Cement plants and site labs keep asking us for a manual Vicat apparatus: the bench stand where a weighted rod with a plunger or needle sinks into cement paste and you read how deep it went. I'd like a mid-priced one, about 2,000 a year. We're a small lab-equipment maker. Cheap tooling can pay for itself at that number, but expensive dies can't, and everything is put together by hand.

The working sizes come from ISO 9597. Everything that falls weighs 300 ± 1 g with any tool fitted, and it has to fall freely. The plunger is 10 ± 0.05 mm across and 50 ± 1 mm long. The needles are 1.13 ± 0.05 mm across, 50 ± 1 and 30 ± 1 mm long; the short one carries a 5 mm ring set 0.5 ± 0.1 mm behind its tip. The mould is 40 ± 0.2 mm high with 65 and 75 mm bores, and stands on a flat glass plate either way up. We need at least 60 mm of travel above the glass, read in millimetres. One zero setting should serve all three tools and stay within half a millimetre through a day's work. The user must be able to stop the rod at any height with finger effort, have it hold another 10 N, and let it go in an instant.

It gets 120 mm of bench width and 170 mm of depth, and with the tools off it goes in a cupboard with 330 mm of headroom. Keep it under 5 kg. People will lean on it: allow 200 N down on top of the stand, 100 N on whatever locks the rod, and 0.4 N m on anything they tighten by hand. It lives among wet cement and gets wiped down daily.

**Design reasoning**

**What falls, and how far**

The only drive is weight: 0.3 kg × 9.81 = 2.94 N. The 1 g tolerance is worth 0.01 N, so guide friction has to stay below that. The travel must clear a 40 mm mould and leave room to slide it in. I take a 70 mm scale and 72 mm of travel above zero, which lifts the tool 32 mm over the rim.

**A stand that leaves the mould reachable**

The mould is 84 mm across its foot and the glass 95 mm. Two posts beside the glass would share 12.5 mm a side within the 120 mm width, with no room for fingers. One column behind the mould leaves the front and sides open. The base is a 107 mm disc with a 50 mm wide tail under the column, about 151 mm deep in all.

A round pillar with clamped arms would need its two guides lined up on every stand. I cast the column with both guide lugs in one piece and ream them in one pass. Grey iron suits this, and the 5 kg limit allows it.

**Guides and scale in the same height**

Heights here are from the bench. The base is 17 mm thick, the glass 4 and a tool 55, so at zero the rod's foot is at 76 mm and fully raised at 148 mm. The tool screw's head could pass in front of the scale, but its 6 mm collar would meet the lug. That collar then reaches 157.5 mm, so the lower lug starts at 162 mm.

The pointer's carrier needs an 89 mm gap: 16 mm of collar and 73 mm of stroke. If it ran above the guide, a head ending at 285 mm would have only 34 mm left for guiding. With the gap between two lugs, the guides span 123 mm end to end. The difference shows in friction. The 11 g zero knob hangs about 24 mm off the axis, a moment of 2.6 N mm. Over 123 mm, with friction 0.1 at both ends, that costs 0.004 N, or 0.4 g. Over 34 mm it would cost 1.6 g, more than the whole tolerance.

The bores are 12 H7 and the rod is ground to 11.94 mm. About 8 µm of chrome per side leaves 0.04 to 0.06 mm of play, so the tip can wander about 0.1 mm.

**Holding and letting go**

A pin in notches would hold only in steps, but the tool must be stopped exactly at the paste's surface. An M5 thumb screw in the lower lug presses the rod against the far wall at any height. At 0.1 N m it pushes with about 0.1 / (0.2 × 0.005) = 100 N, and friction of 0.1 at two contacts holds 20 N. A quarter turn back draws the tip 0.2 mm clear.

At 0.4 N m the push is 400 N on a 4 mm flat tip, which gives roughly 780 MPa of contact pressure on the rod. That would mark soft steel, so the C45 rod gets an induction-hardened skin.

**One zero, and a place to stow**

Sliding the scale plate to set zero would mean loosening four screws. Instead the pointer rides on a collar, which a second, identical knob clamps to the rod. All tools are 55 mm from shoulder to tip, so one setting serves them all. At zero the collar is still 1 mm above the lower lug, so the tool lands first.

The sliding collar also solves storage. Left at its zero height, the 273 mm rod would top out at 349 mm. Slid 58 mm through the collar, it stands on the base with its top at 290 mm.

A 7 mm brass spacer from the collar runs in the plate's 8 mm slot. It stops the rod turning more than about 2° each way and holds the pointer 1 mm off the scale.

**Three tools of one weight**

Separate make-up weights get forgotten, so the tools themselves match at 9.4 to 9.6 g. A solid steel plunger body would weigh 30 g. A solid aluminium plunger would still be about 2 g too heavy, and wet cement attacks it. The plunger is therefore a stainless cup with a 0.5 mm wall, closed by a soldered cap. The needles are hard stainless wire soldered into brass holders. The 50 mm needle, fixed at one end, buckles at about 15 N against 3 N of weight. A 40 mm drop onto glass brings 0.12 J and would bend it; a brake for that is still to be worked out.

Each tool has a 4.95 mm shank in a 5 mm socket, held by an M3 thumb screw that bears in a groove. About one turn frees it.

**Reaching 300 g**

The rod weighs 228 g, the collar 41 g and its knob 11 g. I expect up to 2 g of scatter either way. Shortening a plated rod by 2 mm to lose that would cut through its finish. Instead a pocket in the rod's top takes 0 to 4.2 g of steel shot, nominally 2 g, under a sealed M8 plug.

**Making 2,000 a year**

- Base and column are sand cast, which needs only patterns. They carry 1.5° of draft and 2.5 mm of stock where milled. The column is moulded on its side, so its outline and the gap between the lugs need no core.
- Rod, knobs, collar, spacer, tool bodies and ring are turned from bar, and the mould from thick 304 tube. The rod is then centreless ground and plated, and the knobs are plated with nickel and chrome.
- The scale plate and pointer are laser cut from stainless sheet. The plate is painted black, and its lines are engraved through the paint.
- Screws, plug, shot and glass are bought.

**Putting it together**

Two M8 screws from below hold the column. The rod goes down through the upper lug, the collar and the lower lug. Then come the tool screw, zero knob, scale plate, spacer and pointer. The falling parts and the tools are weighed loose beforehand, so the right amount of shot can now be poured in and the plug sealed. With the rod raised, the mould slides under, and the lock knob goes in last.

**Check against the brief**

- Falling mass 300 ± 1 g: met by trimming and weighing each instrument.
- Free fall: guide friction works out at 0.004 N, but without the oil's drag; a thin enough oil must be chosen, and the fall is to be tested.
- Tool and mould sizes: met as drawn, with the plunger 10 × 50 mm, needles 1.13 × 50 and 30 mm, and mould 40 mm high with 65 and 75 mm bores. The ring's 0.5 mm setback is fixed by a shoulder on the needle.
- Travel of 60 mm: met, 72 mm, with 70 mm graduated. The plate carries lines but no figures; the user counts from the longer tens.
- Zero within 0.5 mm: met where paste stops the tool, as the clamp slips only if a 40 mm fall ends within about 1 mm. Missed after an unbraked drop onto glass, bare or under fresh paste, with the zero knob at 0.1 N m. The 54 g carried by the clamp brings 0.021 J from 40 mm, and 0.021 J / 20 N is 1 mm of slip. Tools must be lowered by hand there. Pulling the rod up against its stop with more than about 20 N also shifts the zero. Before release both stops must change so that drops and pulls together cannot move the zero by more than 0.5 mm in a day's work, to be checked over repeated drops and pulls. Still to be worked out are a top stop that catches the rod instead of the collar, and a way to keep rod and collar from slipping when either one lands, both leaving the collar free to slide for stowing. The model doesn't have them yet.
- Lock: met, 20 N against 13 N, released in a quarter turn.
- Bench space and cupboard: met, 107 × 151 mm and 290 mm high.
- Under 5 kg: met, about 4 kg.
- 200 N on top: met on the column. At the neck, about 25 × 30 mm, 200 N × 73 mm gives about 5 MPa, against 150 for a common grey iron. In use the rod stands at least 64 mm above the column and must not be leaned on: the lock at 0.1 N m gives way at about 17 N, and the long needle buckles at 15 N. That misses the 200 N: a removable guard must be added, unless the buyer, still to be asked, exempts the rod.
- 100 N on the lock: met. 100 N × 14.8 mm on the M5 core gives 230 MPa, against a yield near 400.
- 0.4 N m by hand: met on the two knobs, with about 35 MPa of shear in the thread relief against some 230, though their soft tips will flatten slightly. Missed on the M3 tool screw if its 303 is annealed: its 2.4 mm core sees about 150 MPa of shear, and yields at about 140. It must be ordered cold-worked and tested, and its tip will dent the brass grooves.
- Wet cement: met in the choice of materials, with stainless steel, chrome, paint and brass where paste lies or splashes. Cement attacks zinc and bare aluminium if splashes are left on, so the scale plate, rod plug and screws are stainless, like the pointer, and the knobs are plated with nickel and chrome, at some extra cost. All are still to be tried in wet cement. The guide bores are bare iron, and the knobs' tips will wear bare; both must be kept oiled.
- Mid price: not costed; parts and hand work must be priced before release.

Other trade-offs: the plunger's wall is thinner than the 0.8 mm we normally turn, so a trial batch must show that it holds 10 ± 0.05 mm, or the cup must start from drawn tube. The square edges of the scale plate and the column's milled faces need deburring by hand.

design.py (build123d, millimetres) builds the pieces and their assembly, and ends with product, the parts list, where each made piece names the folder of its shop programs. Its other words: bodies: what moves as one, the first standing still; joins: how the copies of a body hold; joints: a tree, each at 0 in the pose drawn; after: joints that move first; holds_by: the pair that keeps a setting, or hand, or load; rattles: tumbles in a closed room; stops: copies that meet at the end of a range; order: each copy with the way it comes from, and how far; show: about six seconds of the product at work; beside: lies by the product; yearly: how many are made in a year; spec: the ratings, loads, sizes and flows of such a product; aside: pushed off its place meanwhile.

FILE: design.py
"""Manual Vicat apparatus: a 300 g rod sinks into cement paste, and a pointer shows how far."""

from math import pi, radians, sqrt, tan

from build123d import *


# Castings
DRAFT, CAST_R = 1.5, 3
STOCK = 2.5  # on the faces that are machined

# Base
BASE_D, BASE_T, BASE_CHAMFER = 107, 17, 0.8
TAIL_W, TAIL_END, TAIL_R = 50, 98, 12  # carries the column behind the mould
RECESS_D, RECESS_DEPTH = 84, 5  # the base stands on its rim
BOLT_YS = (64, 82)  # two M8 screws from below
BOLT_D, BOLT_PITCH, BOLT_L, BOLT_THREAD = 8, 1.25, 20, 15
BOLT_HOLE, BOLT_SINK_D, BOLT_SINK = 9, 15, 9

# Column
FOOT_W, NECK_W, NECK_Z = 38, 29, 145
FOOT_FRONT, FOOT_BACK, THROAT_R = 54, 93, 38  # side outline
SPINE_BACK, SPINE_BULGE, CROWN_R = 38, 76, 20  # side outline
HEAD_BOTTOM, HEAD_TOP = 162, 285  # behind the plate and level with its ends
LUG_W, LUG_FRONT, LUG_FLARE = 33, -14, (-4, 20)  # the lugs widen toward the plate
GAP_BOTTOM, GAP_TOP, GAP_BACK, GAP_R = 174, 263, 17, 2  # room for the collar between the lugs
GUIDE_D = 12  # H7, bare and oiled
REAM_STOCK, REAM_SHORT = 0.2, 0.5  # a reamer's cut, and how far it stops from a floor
LOCK_Z = 168  # the right knob locks the rod in the lower lug

# Scale plate
PLATE_W, PLATE_H, PLATE_T, PLATE_R = 33, 123, 1.5, 0.5
SCREW_DX, SCREW_DZ = 26, 115
SCREW_D, SCREW_PITCH, SCREW_HOLE = 3, 0.5, 3.4  # M3
PLATE_SCREW_L, PLATE_THREAD = 8, 7.5
ZERO_Z, SCALE_L = 187, 70
SLOT_W, SLOT_L = 8, 83
TICK_X, TICK_W, TICK_DEPTH = 4.8, 0.3, 0.3
TICK_LS = (4.7, 2.8, 2.8, 2.8, 2.8, 3.7, 2.8, 2.8, 2.8, 2.8)  # ten millimetres of the scale

# Rod and what rides on it: 300 g with any tool
ROD_D, ROD_TOP, ROD_CHAMFER = 11.94, 290, 1  # ground size; its hard skin keeps the knobs from denting it
ROD_Z = BASE_T  # stowed without a tool, the rod stands on the base inside the mould
SOCKET_D, SOCKET_DEPTH, TOOL_SCREW_Z = 5, 12, 6.5
PLUG_D, PLUG_PITCH, PLUG_L, PLUG_THREAD = 8, 1.25, 8, 10  # M8, closes the pocket in the rod's top
POCKET_DEPTH, SHOT_H, SHOT_GRAMS = 32, 11, 2  # the pocket takes 0 to 4.2 g of steel shot, to trim the mass
COLLAR_D, COLLAR_H, COLLAR_FLAT = 24, 16, 11
OVERTRAVEL = 1  # on the lower lug the collar holds the pointer this far under zero, so a tool lands first
ZERO_KNOB_Z = 181  # the left knob clamps the collar on the rod, to set zero
SPACER_D, SPACER_L = 7, 5.5  # runs in the slot and keeps the pointer off the scale
POINTER_W, POINTER_H, POINTER_T, POINTER_R = 15, 9, 1, 0.3
POINTER_SCREW_L = 10

# Knobs (M5) and tool screw (DIN 464 M3)
KNOB_THREAD, KNOB_PITCH, KNOB_SHANK = 5, 0.8, 15
KNOB_D, KNOB_T, KNOB_CHAMFER = 15, 5, 0.8
KNOB_NECK_D, KNOB_NECK_L, KNOB_WAIST_D, KNOB_WAIST_R = 9, 5, 7, 2
KNURL_PITCH, KNURL_DEPTH = 1.2, 0.25
KNOB_RELIEF_D, RELIEF_L = 3.9, 1.5
TOOL_SCREW_L, TOOL_SCREW_TIP_D = 10, 2.4  # points forward from the rod's foot

# Tools, all three of one length and one mass, 9.5 g; their working ends are to ISO 9597
TOOL_L = 55  # from the shoulder to the tip, so one zero serves all
SHANK_D, SHANK_L = 4.95, 11
GROOVE_D, GROOVE_W = 4, 3.5  # takes the screw's marks, and keeps the tool in when the screw is eased
PLUNGER_D, PLUNGER_L = 10, 50
PLUNGER_BORE, PLUNGER_FLOOR = 9, 1  # hollow, to be as light as the needles
CAP_T, SPIGOT_D, SPIGOT_L = 1, 8.95, 2  # the cap is soldered into the plunger's mouth
CAP_NECK_D, CAP_BORE, CAP_BORE_L = 7.5, 5.9, 6.5  # its neck makes up the length
NEEDLE_D, INITIAL_L, FINAL_L = 1.13, 50, 30
NEEDLE_HOLE, NEEDLE_SEAT = 1.15, 6  # soldered in
INITIAL_HOLDER_D, INITIAL_NOSE = 15, (14, 0.5)  # a nose is a cone: its small end and length
FINAL_HOLDER_D, FINAL_NOSE = 7.5, (2.5, 13)
RING_D, RING_L, RING_SETBACK, RING_CUP_D, RING_CUP, VENT_D, VENT_Z = 5, 6, 0.5, 3.3, 2.5, 1, 1.6
SHOULDER_D, SHOULDER_L = 1.8, 1  # on the final needle; the ring is soldered against it, which fixes the setback
CHAMFER, EDGE = 0.5, 0.2

# Mould to ISO 9597, and its glass
MOULD_TOP_D, MOULD_BOTTOM_D, MOULD_H, MOULD_WALL = 65, 75, 40, 4.5
GLASS_D, GLASS_T = 95, 4  # cut to size; under the mould in use
GLASS_AT = (-5, 147)  # on the bench behind the stand
TOOLS_Y, INITIAL_X, FINAL_X, PLUNGER_X = 102, -31, -43, 33  # the tools lie on the bench beside the tail

PLATE_Z = HEAD_BOTTOM + PLATE_H / 2
PLATE_SCREWS = [(i * SCREW_DX / 2, PLATE_Z + k * SCREW_DZ / 2) for k in (-1, 1) for i in (-1, 1)]
ROD_L = ROD_TOP - ROD_Z
COLLAR_Z, POINTER_Z = GAP_BOTTOM, ZERO_Z - OVERTRAVEL
STROKE = GAP_TOP - COLLAR_Z - COLLAR_H
ON_GLASS = GLASS_T + TOOL_L  # the rod's lift when a tool stands on the glass
CUP_L, CAP_NECK_L = PLUNGER_L - CAP_T, TOOL_L - PLUNGER_L
SHOULDER_Z = RING_SETBACK + RING_L
ON_FLOOR = (Align.CENTER, Align.CENTER, Align.MIN)
HANGING = (Align.CENTER, Align.CENTER, Align.MAX)


def drill_point(d):
    """Length of a 118 degree drill's point."""
    return d / 2 / tan(radians(59))


def drilled(d, depth):
    """A blind hole from z = 0 down, with the drill's point."""
    with BuildPart() as hole:
        with BuildSketch(Plane.XZ):
            Polygon((0, 0), (0, -depth - drill_point(d)), (d / 2, -depth), (d / 2, 0), align=None)
        revolve(axis=Axis.Z)
    return hole.part


def tapped(d, pitch, depth):
    """A blind thread from z = 0 down; the tap drill goes three pitches deeper."""
    with BuildPart() as hole:
        add(drilled(d - pitch, depth + 3 * pitch))
        Cylinder(d / 2, depth, align=HANGING)
    return hole.part


def rims(part, z):
    """The round edges at a height, smallest first."""
    return part.edges().filter_by(GeomType.CIRCLE).filter_by_position(Axis.Z, z - 0.01, z + 0.01).sort_by(SortBy.RADIUS)


def base_plan():
    with BuildSketch() as plan:
        Circle(BASE_D / 2)
        Rectangle(TAIL_W, TAIL_END, align=(Align.CENTER, Align.MIN))
        fillet(plan.vertices().filter_by(lambda v: v.Y > 1), TAIL_R)
    return plan.sketch


def base_casting():
    """Parted at its top, with stock on both faces."""
    with BuildPart() as casting:
        with BuildSketch(Plane.XY.offset(BASE_T + STOCK)):
            add(base_plan())
        extrude(amount=-BASE_T - 2 * STOCK, taper=DRAFT)
        with BuildSketch(Plane.XY.offset(-STOCK)):
            Circle(RECESS_D / 2)
        extrude(amount=RECESS_DEPTH + STOCK, taper=5 * DRAFT, mode=Mode.SUBTRACT)
        fillet(rims(casting, RECESS_DEPTH), CAST_R)
    return casting.part


def make_base():
    with BuildPart() as base:
        add(base_casting())
        split(bisect_by=Plane.XY, keep=Keep.TOP)
        split(bisect_by=Plane.XY.offset(BASE_T), keep=Keep.BOTTOM)
        chamfer(base.faces().sort_by(Axis.Z)[-1].edges(), BASE_CHAMFER)
        with Locations(*[Pos(0, y) * Rot(X=180) for y in BOLT_YS]):
            CounterBoreHole(BOLT_HOLE / 2, BOLT_SINK_D / 2, BOLT_SINK)
    return base.part


def column_casting():
    """Parted on its middle plane, with stock on the foot and around the lugs."""
    foot, front = BASE_T - STOCK, LUG_FRONT - STOCK
    with BuildPart() as casting:
        with BuildSketch(Plane.YZ) as side:
            with BuildLine():
                Polyline((FOOT_BACK, foot), (FOOT_FRONT, foot), (FOOT_FRONT, HEAD_BOTTOM), (front, HEAD_BOTTOM),
                         (front, HEAD_TOP), (SPINE_BACK, HEAD_TOP))
                ThreePointArc((SPINE_BACK, HEAD_TOP), (SPINE_BULGE, NECK_Z), (FOOT_BACK, foot))
            make_face()
            fillet(side.vertices().sort_by_distance((FOOT_FRONT, HEAD_BOTTOM))[0], THROAT_R)
            fillet(side.vertices().sort_by_distance((SPINE_BACK, HEAD_TOP))[0], CROWN_R)
            with Locations((GAP_BACK - STOCK, GAP_BOTTOM + STOCK)):
                RectangleRounded(2 * LUG_W, GAP_TOP - GAP_BOTTOM - 2 * STOCK, CAST_R + 1,
                                 align=(Align.MAX, Align.MIN), mode=Mode.SUBTRACT)
        extrude(amount=FOOT_W / 2 + 1, taper=DRAFT)
        with BuildPart(mode=Mode.INTERSECT):
            with BuildSketch(Plane.XZ):
                Polygon((0, foot), (FOOT_W / 2, foot), (NECK_W / 2, NECK_Z), (NECK_W / 2, HEAD_TOP), (0, HEAD_TOP), align=None)
            extrude(amount=FOOT_BACK + STOCK, both=True)
            with BuildSketch():
                Polygon((0, front), (LUG_W / 2, front), (LUG_W / 2, LUG_FLARE[0]), (NECK_W / 2, LUG_FLARE[1]),
                        (0, LUG_FLARE[1]), align=None)
            extrude(amount=HEAD_TOP)
        flank = [face for face in casting.faces() if face.normal_at().X > 0.9]
        outline = ShapeList(edge for edge in Shell(flank).edges() if sum(edge in face.edges() for face in flank) == 1)
        as_cast = [edge for edge in outline if edge.center().Z > BASE_T and edge.center().Y > LUG_FRONT
                   and not (GAP_BOTTOM < edge.center().Z < GAP_TOP and edge.center().Y < GAP_BACK)]
        fillet(as_cast, CAST_R)
        mirror(about=Plane.YZ)
    return casting.part


def make_column():
    with BuildPart() as column:
        add(column_casting())
        split(bisect_by=Plane.XY.offset(BASE_T), keep=Keep.TOP)
        split(bisect_by=Plane.XZ.offset(-LUG_FRONT), keep=Keep.BOTTOM)
        with BuildSketch(Plane.YZ), Locations((GAP_BACK, GAP_BOTTOM)):
            RectangleRounded(2 * LUG_W, GAP_TOP - GAP_BOTTOM, GAP_R, align=(Align.MAX, Align.MIN))
        extrude(amount=LUG_W, both=True, mode=Mode.SUBTRACT)
        with Locations((0, 0, HEAD_TOP)):
            CounterSinkHole(GUIDE_D / 2, GUIDE_D / 2 + CHAMFER, counter_sink_angle=90)
        with Locations(Plane.YZ * Pos(0, LOCK_Z)):
            Cylinder(KNOB_THREAD / 2, LUG_W, align=ON_FLOOR, mode=Mode.SUBTRACT)
        with Locations(*[Pos(x, LUG_FRONT, z) * Rot(X=90) for x, z in PLATE_SCREWS]):
            add(tapped(SCREW_D, SCREW_PITCH, PLATE_THREAD), mode=Mode.SUBTRACT)
        with Locations(*[Pos(0, y, BASE_T) * Rot(X=180) for y in BOLT_YS]):
            add(tapped(BOLT_D, BOLT_PITCH, BOLT_THREAD), mode=Mode.SUBTRACT)
    return column.part


def make_scale_plate():
    """Lies flat about its middle, face up."""
    zero = ZERO_Z - PLATE_Z
    with BuildPart() as plate:
        with BuildSketch():
            RectangleRounded(PLATE_W, PLATE_H, PLATE_R)
            with Locations((0, zero + SCALE_L / 2)):
                SlotOverall(SLOT_L, SLOT_W, rotation=90, mode=Mode.SUBTRACT)
            with GridLocations(SCREW_DX, SCREW_DZ, 2, 2):
                Circle(SCREW_HOLE / 2, mode=Mode.SUBTRACT)
        extrude(amount=PLATE_T)
        with BuildSketch(Plane.XY.offset(PLATE_T)):
            for mm in range(SCALE_L + 1):
                with Locations((TICK_X, zero + mm)):
                    Rectangle(TICK_LS[mm % 10], TICK_W, align=(Align.MIN, Align.CENTER))
            mirror(about=Plane.YZ)
        extrude(amount=-TICK_DEPTH, mode=Mode.SUBTRACT)
    return plate.part


def make_rod():
    with BuildPart() as rod:
        Cylinder(ROD_D / 2, ROD_L, align=ON_FLOOR)
        chamfer(rod.edges().filter_by(GeomType.CIRCLE), ROD_CHAMFER)
        add(Rot(X=180) * drilled(SOCKET_D - REAM_STOCK, SOCKET_DEPTH + 1), mode=Mode.SUBTRACT)
        Cylinder(SOCKET_D / 2, SOCKET_DEPTH, align=ON_FLOOR, mode=Mode.SUBTRACT)
        chamfer(rims(rod, 0)[0], CHAMFER)  # clears the root of a tool's shank
        with Locations(Pos(0, 0, TOOL_SCREW_Z) * Rot(X=90)):
            Cylinder(SCREW_D / 2, ROD_D, align=ON_FLOOR, mode=Mode.SUBTRACT)
        with Locations((0, 0, ROD_L)):
            add(drilled(PLUG_D - PLUG_PITCH, POCKET_DEPTH), mode=Mode.SUBTRACT)
            Cylinder(PLUG_D / 2, PLUG_THREAD, align=HANGING, mode=Mode.SUBTRACT)
        chamfer(rims(rod, ROD_L)[0], EDGE)
    return rod.part


def make_trim_shot():
    return drilled(PLUG_D - PLUG_PITCH, SHOT_H)


def make_trim_plug():
    """ISO 4026 M8."""
    key, key_depth, edge = 4, 3, 0.6
    with BuildPart() as plug:
        Cylinder(PLUG_D / 2, PLUG_L, align=HANGING)
        chamfer(rims(plug, -PLUG_L), edge)
        with BuildSketch():
            RegularPolygon(key / 2, 6, major_radius=False)
        extrude(amount=-key_depth, mode=Mode.SUBTRACT)
    return plug.part


def make_collar():
    with BuildPart() as collar:
        with BuildSketch():
            Circle(COLLAR_D / 2)
            Circle(GUIDE_D / 2, mode=Mode.SUBTRACT)
        extrude(amount=COLLAR_H)
        chamfer(collar.edges().filter_by(GeomType.CIRCLE), CHAMFER)
        split(bisect_by=Plane.XZ.offset(COLLAR_FLAT), keep=Keep.BOTTOM)
        with Locations(Pos(0, 0, POINTER_Z - COLLAR_Z) * Rot(X=90)):
            Cylinder(SCREW_D / 2, COLLAR_D, align=ON_FLOOR, mode=Mode.SUBTRACT)
        with Locations(Pos(0, 0, ZERO_KNOB_Z - COLLAR_Z) * Rot(Y=-90)):
            Cylinder(KNOB_THREAD / 2, COLLAR_D, align=ON_FLOOR, mode=Mode.SUBTRACT)
    return collar.part


def make_spacer():
    with BuildPart() as spacer:
        Cylinder(SPACER_D / 2, SPACER_L, align=ON_FLOOR)
        Hole(SCREW_HOLE / 2)
    return spacer.part


def make_pointer():
    with BuildPart() as pointer:
        with BuildSketch() as diamond:
            Polygon((POINTER_W / 2, 0), (0, POINTER_H / 2), (-POINTER_W / 2, 0), (0, -POINTER_H / 2), align=None)
            fillet(diamond.vertices(), POINTER_R)
            Circle(SCREW_HOLE / 2, mode=Mode.SUBTRACT)
        extrude(amount=POINTER_T)
    return pointer.part


def knurled_head(d, thickness, edge):
    with BuildPart() as head:
        Cylinder(d / 2, thickness, align=ON_FLOOR)
        chamfer(head.edges().filter_by(GeomType.CIRCLE), edge)
        with BuildSketch(), PolarLocations(d / 2, round(pi * d / KNURL_PITCH)):
            RegularPolygon(KNURL_DEPTH, 4)
        extrude(amount=thickness, mode=Mode.SUBTRACT)
    return head.part


def make_knob():
    head = KNOB_SHANK + KNOB_NECK_L
    waist_out = KNOB_WAIST_D / 2 + KNOB_WAIST_R
    with BuildPart() as knob:
        with Locations((0, 0, head)):
            add(knurled_head(KNOB_D, KNOB_T, KNOB_CHAMFER))
            Cylinder(KNOB_NECK_D / 2, KNOB_NECK_L, align=HANGING)
            Cylinder(waist_out, KNOB_WAIST_R, align=HANGING)
        chamfer(rims(knob, KNOB_SHANK), EDGE)
        with Locations((0, 0, head - KNOB_WAIST_R)):
            Torus(waist_out, KNOB_WAIST_R, mode=Mode.SUBTRACT)
        Cylinder(KNOB_RELIEF_D / 2, KNOB_SHANK, align=ON_FLOOR)
        Cylinder(KNOB_THREAD / 2, KNOB_SHANK - RELIEF_L, align=ON_FLOOR)
        chamfer(rims(knob, 0), CHAMFER)
    return knob.part


def make_tool_screw():
    """DIN 464 M3; its collar stands on z = 0."""
    head_d, head_t, collar_d, collar_l, edge = 12, 2.5, 6, 5, (SCREW_D - TOOL_SCREW_TIP_D) / 2
    with BuildPart() as screw:
        with Locations((0, 0, collar_l)):
            add(knurled_head(head_d, head_t, edge))
        Cylinder(collar_d / 2, collar_l, align=ON_FLOOR)
        Cylinder(SCREW_D / 2, TOOL_SCREW_L, align=HANGING)
        chamfer(rims(screw, -TOOL_SCREW_L), edge)
    return screw.part


def tool_body(d, length):
    """Hangs under the shoulder at z = 0, which seats on the rod's end."""
    with BuildPart() as body:
        Cylinder(d / 2, length, align=HANGING)
        chamfer(rims(body, 0), EDGE)
        Cylinder(SHANK_D / 2, SHANK_L, align=ON_FLOOR)
        chamfer(rims(body, SHANK_L), CHAMFER)
        with BuildSketch(Plane.XZ), Locations((GROOVE_D / 2, TOOL_SCREW_Z)):
            Rectangle(SHANK_D, GROOVE_W, align=(Align.MIN, Align.CENTER))
        revolve(axis=Axis.Z, mode=Mode.SUBTRACT)
    return body.part


def make_plunger():
    """A cup; its flat tip is at z = 0, and its edge stays sharp."""
    depth = CUP_L - PLUNGER_FLOOR
    with BuildPart() as plunger:
        Cylinder(PLUNGER_D / 2, CUP_L, align=ON_FLOOR)
        with Locations((0, 0, CUP_L)):
            Hole((PLUNGER_BORE - REAM_STOCK) / 2, depth)
            Hole(PLUNGER_BORE / 2, depth - REAM_SHORT)
    return plunger.part


def make_plunger_cap():
    end = -CAP_NECK_L - CAP_T - SPIGOT_L
    with BuildPart() as cap:
        add(tool_body(CAP_NECK_D, CAP_NECK_L))
        with Locations((0, 0, -CAP_NECK_L)):
            Cylinder(PLUNGER_D / 2, CAP_T, align=HANGING)
            Cylinder(SPIGOT_D / 2, CAP_T + SPIGOT_L, align=HANGING)
        chamfer(rims(cap, end) + rims(cap, -CAP_NECK_L)[-1:], EDGE)
        add(Pos(0, 0, end) * Rot(X=180) * drilled(CAP_BORE, CAP_BORE_L), mode=Mode.SUBTRACT)
    return cap.part


def needle_holder(d, length, nose_d, nose_l):
    with BuildPart() as holder:
        add(tool_body(d, length - nose_l))
        with Locations((0, 0, -length)):
            Cone(nose_d / 2, d / 2, nose_l, align=ON_FLOOR)
            add(Rot(X=180) * drilled(NEEDLE_HOLE, NEEDLE_SEAT), mode=Mode.SUBTRACT)
    return holder.part


def make_initial_holder():
    return needle_holder(INITIAL_HOLDER_D, TOOL_L - INITIAL_L, *INITIAL_NOSE)


def make_final_holder():
    return needle_holder(FINAL_HOLDER_D, TOOL_L - FINAL_L, *FINAL_NOSE)


def needle(length):
    """Its flat tip is at z = 0."""
    with BuildPart() as wire:
        Cylinder(NEEDLE_D / 2, length + NEEDLE_SEAT, align=ON_FLOOR)
    return wire.part


def make_initial_needle():
    return needle(INITIAL_L)


def make_final_needle():
    with BuildPart() as wire:
        add(needle(FINAL_L))
        with Locations((0, 0, SHOULDER_Z)):
            Cylinder(SHOULDER_D / 2, SHOULDER_L, align=ON_FLOOR)
    return wire.part


def make_needle_ring():
    with BuildPart() as ring:
        Cylinder(RING_D / 2, RING_L, align=ON_FLOOR)
        chamfer(rims(ring, RING_L), CHAMFER)
        Hole(NEEDLE_HOLE / 2)
        add(Rot(X=180) * drilled(RING_CUP_D, RING_CUP), mode=Mode.SUBTRACT)
        with Locations(Plane.YZ * Pos(0, VENT_Z)):
            Cylinder(VENT_D / 2, RING_D, align=ON_FLOOR, mode=Mode.SUBTRACT)
    return ring.part


def make_mould():
    top, bottom = MOULD_TOP_D / 2, MOULD_BOTTOM_D / 2
    with BuildPart() as mould:
        with BuildSketch(Plane.XZ) as wall:
            Polygon((bottom, 0), (bottom + MOULD_WALL, 0), (top + MOULD_WALL, MOULD_H), (top, MOULD_H), align=None)
            corners = wall.vertices().sort_by(Axis.X)
            chamfer(corners[1::2], CHAMFER)
            chamfer(corners[::2], EDGE)
        revolve(axis=Axis.Z)
    return mould.part


def make_glass():
    with BuildPart() as glass:
        Cylinder(GLASS_D / 2, GLASS_T, align=ON_FLOOR)
        chamfer(glass.edges().filter_by(GeomType.CIRCLE), CHAMFER)
    return glass.part


def make_pan_screw(length):
    """ISO 7045 M3, cross recess."""
    head_d, head_h, head_r, cross_l, cross_w, cross_depth = 5.6, 2.4, 1.3, 3.2, 0.7, 1.7
    with BuildPart() as screw:
        Cylinder(head_d / 2, head_h, align=ON_FLOOR)
        fillet(rims(screw, head_h), head_r)
        with BuildSketch(Plane.XZ.rotated((0, 0, 45)), Plane.XZ.rotated((0, 0, -45))), Locations((0, head_h)):
            Trapezoid(cross_l, cross_depth, 60, rotation=180, align=(Align.CENTER, Align.MIN))
        extrude(amount=cross_w / 2, both=True, mode=Mode.SUBTRACT)
        Cylinder(SCREW_D / 2, length, align=HANGING)
    return screw.part


def make_column_screw():
    """ISO 4762 M8."""
    head_d, head_h, key, key_depth = 13, 8, 6, 4.4
    with BuildPart() as screw:
        Cylinder(head_d / 2, head_h, align=ON_FLOOR)
        with BuildSketch(Plane.XY.offset(head_h)):
            RegularPolygon(key / 2, 6, major_radius=False)
        extrude(amount=-key_depth, mode=Mode.SUBTRACT)
        Cylinder(BOLT_D / 2, BOLT_L, align=HANGING)
    return screw.part

if __name__ == "__main__":
    knob, plate_screw, column_screw = make_knob(), make_pan_screw(PLATE_SCREW_L), make_column_screw()
    forward = Rot(X=90)
    pointer = Pos(0, -COLLAR_FLAT - SPACER_L, POINTER_Z) * forward
    tip = Pos(0, 0, -TOOL_L)
    initial, final, plunger = (Pos(x, TOOLS_Y, d / 2) * Rot(X=-90) for x, d in (
        (INITIAL_X, INITIAL_HOLDER_D), (FINAL_X, FINAL_HOLDER_D), (PLUNGER_X, PLUNGER_D)))
    assembly = Compound(children=[
        Pos(0, 0, 0) * make_base(),  # Base-1
        Pos(0, 0, 0) * make_column(),  # Column-1
        *[Pos(0, y, BOLT_SINK) * Rot(X=180) * column_screw for y in BOLT_YS],  # Column screw
        Pos(0, LUG_FRONT, PLATE_Z) * forward * make_scale_plate(),  # Scale plate-1
        *[Pos(x, LUG_FRONT - PLATE_T, z) * forward * plate_screw for x, z in PLATE_SCREWS],  # Plate screw
        Pos(0, 0, ROD_Z) * make_rod(),  # Rod-1
        Pos(0, 0, ROD_TOP - POCKET_DEPTH + SHOT_H) * make_trim_shot(),  # Trim shot-1
        Pos(0, 0, ROD_TOP) * make_trim_plug(),  # Trim plug-1
        Pos(ROD_D / 2, 0, LOCK_Z) * Rot(Y=90) * knob,  # Knob-1
        Pos(-ROD_D / 2, 0, ZERO_KNOB_Z) * Rot(Y=-90) * knob,  # Knob-2
        Pos(0, 0, COLLAR_Z) * make_collar(),  # Collar-1
        pointer * Pos(0, 0, -SPACER_L) * make_spacer(),  # Spacer-1
        pointer * make_pointer(),  # Pointer-1
        pointer * Pos(0, 0, POINTER_T) * make_pan_screw(POINTER_SCREW_L),  # Pointer screw-1
        Pos(0, -GROOVE_D / 2 - TOOL_SCREW_L, ROD_Z + TOOL_SCREW_Z) * forward * make_tool_screw(),  # Tool screw-1
        Pos(0, 0, BASE_T) * make_mould(),  # Mould-1
        Pos(*GLASS_AT) * make_glass(),  # Glass plate-1
        plunger * make_plunger_cap(),  # Plunger cap-1
        plunger * tip * make_plunger(),  # Plunger-1
        initial * make_initial_holder(),  # Initial holder-1
        initial * tip * make_initial_needle(),  # Initial needle-1
        final * make_final_holder(),  # Final holder-1
        final * tip * make_final_needle(),  # Final needle-1
        final * tip * Pos(0, 0, RING_SETBACK) * make_needle_ring(),  # Needle ring-1
    ])


def made(name, material, finish, **more):
    return {name: {"folder": name.lower().replace(" ", "_"), "material": material, "finish": finish, **more}}


def thread(male, d, pitch, start, end):
    return {"male": male, "d": d, "pitch": pitch, "from": start, "to": end}


def clamp(name, on, at, axis, pitch, engaged, inward=0):
    """A thumb screw that can be screwed right out."""
    # At 0 its tip touches; some 15 degrees more take up the fit's play and squeeze
    return {"name": name, "type": "screw", "on": on, "moves": name, "at": at, "axis": axis, "pitch": pitch,
            "range": [-round(360 * inward / pitch), round(360 * engaged / pitch)], "comes_out": True}


IRON, STAINLESS, BRASS, WIRE = "cast iron", "stainless steel 303", "brass C360", "stainless spring steel 301"
GREEN = "#1d5c44 paint"
UP, DOWN, FRONT, BACK, LEFT, RIGHT = [0, 0, 1], [0, 0, -1], [0, -1, 0], [0, 1, 0], [-1, 0, 0], [1, 0, 0]
ROD = ["Rod-1", "Trim shot-1", "Trim plug-1"]
SLIDER = ["Collar-1", "Spacer-1", "Pointer-1", "Pointer screw-1"]
TOOLS = ["Plunger-1", "Plunger cap-1", "Initial holder-1", "Initial needle-1", "Final holder-1", "Final needle-1", "Needle ring-1"]

product = {
    "name": "Vicat apparatus",
    "yearly": 2000,
    "pieces": {
        **made("Base", IRON, GREEN),
        **made("Column", IRON, GREEN, threads=[
            thread(False, KNOB_THREAD, KNOB_PITCH, [LUG_W / 2, 0, LOCK_Z], [GUIDE_D / 2, 0, LOCK_Z])]),
        **made("Scale plate", "stainless steel 304", "#1c1c1c paint", inside="stainless steel"),
        **made("Rod", "steel C45", "chrome", threads=[
            thread(False, SCREW_D, SCREW_PITCH, [0, -ROD_D / 2, TOOL_SCREW_Z], [0, -SOCKET_D / 2, TOOL_SCREW_Z]),
            thread(False, PLUG_D, PLUG_PITCH, [0, 0, ROD_L], [0, 0, ROD_L - PLUG_THREAD])]),
        **made("Knob", "free-cutting steel 11SMnPb30", "chrome", threads=[
            thread(True, KNOB_THREAD, KNOB_PITCH, [0, 0, 0], [0, 0, KNOB_SHANK - RELIEF_L])]),
        **made("Collar", STAINLESS, "stainless steel", threads=[
            thread(False, KNOB_THREAD, KNOB_PITCH, [-COLLAR_D / 2, 0, ZERO_KNOB_Z - COLLAR_Z], [-GUIDE_D / 2, 0, ZERO_KNOB_Z - COLLAR_Z])]),
        **made("Spacer", BRASS, "chrome"),
        **made("Pointer", "stainless steel 304", "stainless steel"),
        **made("Plunger", STAINLESS, "stainless steel"),
        **made("Plunger cap", STAINLESS, "stainless steel"),
        **made("Initial holder", BRASS, "chrome"),
        **made("Initial needle", WIRE, "stainless steel"),
        **made("Final holder", BRASS, "chrome"),
        **made("Final needle", WIRE, "stainless steel"),
        **made("Needle ring", BRASS, "brass"),
        **made("Mould", "stainless steel 304", "stainless steel"),
        "Column screw": {"bought": f"ISO4762 M{BOLT_D}x{BOLT_L}", "finish": "stainless steel"},
        "Plate screw": {"bought": f"ISO7045 M{SCREW_D}x{PLATE_SCREW_L}", "finish": "stainless steel"},
        "Pointer screw": {"bought": f"ISO7045 M{SCREW_D}x{POINTER_SCREW_L}", "finish": "stainless steel"},
        "Tool screw": {"bought": f"knurled thumb screw M{SCREW_D} x {TOOL_SCREW_L}, with collar, head 12 x 7.5", "material": STAINLESS,
                       "finish": "stainless steel", "grams": 3.7,
                       "threads": [thread(True, SCREW_D, SCREW_PITCH, [0, 0, 0], [0, 0, -TOOL_SCREW_L])]},
        "Trim plug": {"bought": f"ISO4026 M{PLUG_D}x{PLUG_L}", "finish": "stainless steel"},
        "Trim shot": {"bought": "steel shot S390, 1 mm", "material": "steel", "finish": "dark grey", "grams": SHOT_GRAMS, "rattles": True},
        "Glass plate": {"bought": f"float glass disc {GLASS_D} x {GLASS_T}", "finish": "clear", "material": "glass", "grams": 71},
    },
    "bodies": {"frame": ["Base-1", "Column-1"], "rod": ROD, "slider": SLIDER,
               "lock": ["Knob-1"], "zero lock": ["Knob-2"], "tool lock": ["Tool screw-1"]},
    "joins": [["Final needle-1", "Final holder-1", "solder"], ["Needle ring-1", "Final needle-1", "solder"],
              ["Initial needle-1", "Initial holder-1", "solder"], ["Plunger cap-1", "Plunger-1", "solder"],
              ["Mould-1", "Base-1", "rests"]],
    "joints": [
        clamp("lock", "frame", [0, 0, LOCK_Z], RIGHT, KNOB_PITCH, (LUG_W - ROD_D) / 2),
        # The rod also turns 2 degrees each way, until the spacer meets the slot's side
        {"name": "lift", "type": "slide", "on": "frame", "moves": "rod", "at": [0, 0, LOCK_Z], "axis": UP,
         "range": [0, STROKE], "after": {"lock": 180}, "holds_by": ["Knob-1", "Rod-1"]},
        # With its knob loose the collar no longer keeps the rod from turning or coming out
        {"name": "zero", "type": "slide", "on": "rod", "moves": "slider", "at": [0, 0, ZERO_KNOB_Z], "axis": UP,
         "range": [-ON_GLASS, STROKE - ON_GLASS], "after": {"lock": 180, "lift": ON_GLASS, "zero lock": 180},
         "holds_by": ["Knob-2", "Rod-1"]},
        clamp("zero lock", "slider", [0, 0, ZERO_KNOB_Z], LEFT, KNOB_PITCH, (COLLAR_D - ROD_D) / 2),
        # At 0 its tip is where it clamps a tool's groove; in the empty socket it runs on to the far wall
        clamp("tool lock", "rod", [0, 0, ROD_Z + TOOL_SCREW_Z], FRONT, SCREW_PITCH, (ROD_D - GROOVE_D) / 2,
              inward=(GROOVE_D + sqrt(SOCKET_D ** 2 - TOOL_SCREW_TIP_D ** 2)) / 2),
    ],
    # With a tool fitted and zero set, the same stroke lies lower on the rod, and the fall ends in the paste or on the glass
    "stops": [{"joint": "lift", "at": 0, "between": ["Collar-1", "Column-1"]},
              {"joint": "lift", "at": STROKE, "between": ["Collar-1", "Column-1"]},
              {"joint": "zero", "at": -ON_GLASS, "between": ["Collar-1", "Column-1"]},
              {"joint": "zero", "at": STROKE - ON_GLASS, "between": ["Collar-1", "Column-1"]}],
    "spec": {"size": [BASE_D, None, ROD_TOP], "grams": 4000,
             "loads": [{"on": "Knob-1", "newtons": 100, "way": DOWN},
                       {"on": "Column-1", "newtons": 200, "way": DOWN, "at": [0, LUG_FRONT / 2, HEAD_TOP]},
                       {"joint": "lock", "newton_metres": 0.4}, {"joint": "zero lock", "newton_metres": 0.4}]},
    "beside": ["Glass plate-1", *TOOLS],
    "order": [
        {"put": ["Base-1"]},
        {"put": ["Column-1"], "from": UP, "travel": 30},
        {"put": ["Column screw-1", "Column screw-2"], "from": DOWN, "travel": 35},
        {"put": ["Collar-1"], "from": FRONT, "travel": 40},
        {"put": ["Rod-1"], "from": UP, "travel": ROD_L + 5},
        {"put": ["Tool screw-1"], "from": FRONT, "travel": 10},
        {"put": ["Knob-2"], "from": LEFT, "travel": 20},
        {"put": ["Scale plate-1"], "from": FRONT, "travel": 20},
        {"put": [f"Plate screw-{n}" for n in (1, 2, 3, 4)], "from": FRONT, "travel": 15},
        {"put": ["Spacer-1"], "from": FRONT, "travel": 15},
        {"put": ["Pointer-1"], "from": FRONT, "travel": 15},
        {"put": ["Pointer screw-1"], "from": FRONT, "travel": 15},
        # All that falls is weighed with each tool and made up to 300 g with oiled shot; the plug is sealed with thread lock
        {"put": ["Trim shot-1"], "from": UP, "travel": POCKET_DEPTH + 5},
        {"put": ["Trim plug-1"], "from": UP, "travel": 15},
        # The mould slides in under the raised rod
        {"put": ["Mould-1"], "from": FRONT, "travel": 105,
         "aside": {copy: [0, 0, ON_GLASS] for copy in (*ROD, *SLIDER, "Knob-2", "Tool screw-1")}},
        {"put": ["Knob-1"], "from": RIGHT, "travel": 20},
        {"put": ["Glass plate-1"], "from": UP, "travel": 30},
        {"group": "plunger", "steps": [{"put": ["Plunger-1"]}, {"put": ["Plunger cap-1"], "from": BACK, "travel": 10}]},
        {"group": "initial tool", "steps": [{"put": ["Initial holder-1"]},
                                            {"put": ["Initial needle-1"], "from": FRONT, "travel": 10}]},
        {"group": "final tool", "steps": [{"put": ["Final needle-1"]},
                                          {"put": ["Needle ring-1"], "from": FRONT, "travel": 10},
                                          {"put": ["Final holder-1"], "from": BACK, "travel": 10}]},
        *[{"put": [tool], "from": UP, "travel": 30} for tool in ("@plunger", "@initial tool", "@final tool")],
    ],
    "show": [{"move": {"lock": 180}, "seconds": 0.6}, {"move": {"lift": OVERTRAVEL + SCALE_L}, "seconds": 1.4},
             {"move": {"lift": OVERTRAVEL + MOULD_H}, "seconds": 1}, {"move": {"lock": 0}, "seconds": 0.6},
             {"move": {"lock": 180}, "seconds": 0.4}, {"move": {"lift": 0}, "seconds": 1.5},
             {"move": {"lock": 0}, "seconds": 0.5}],
}
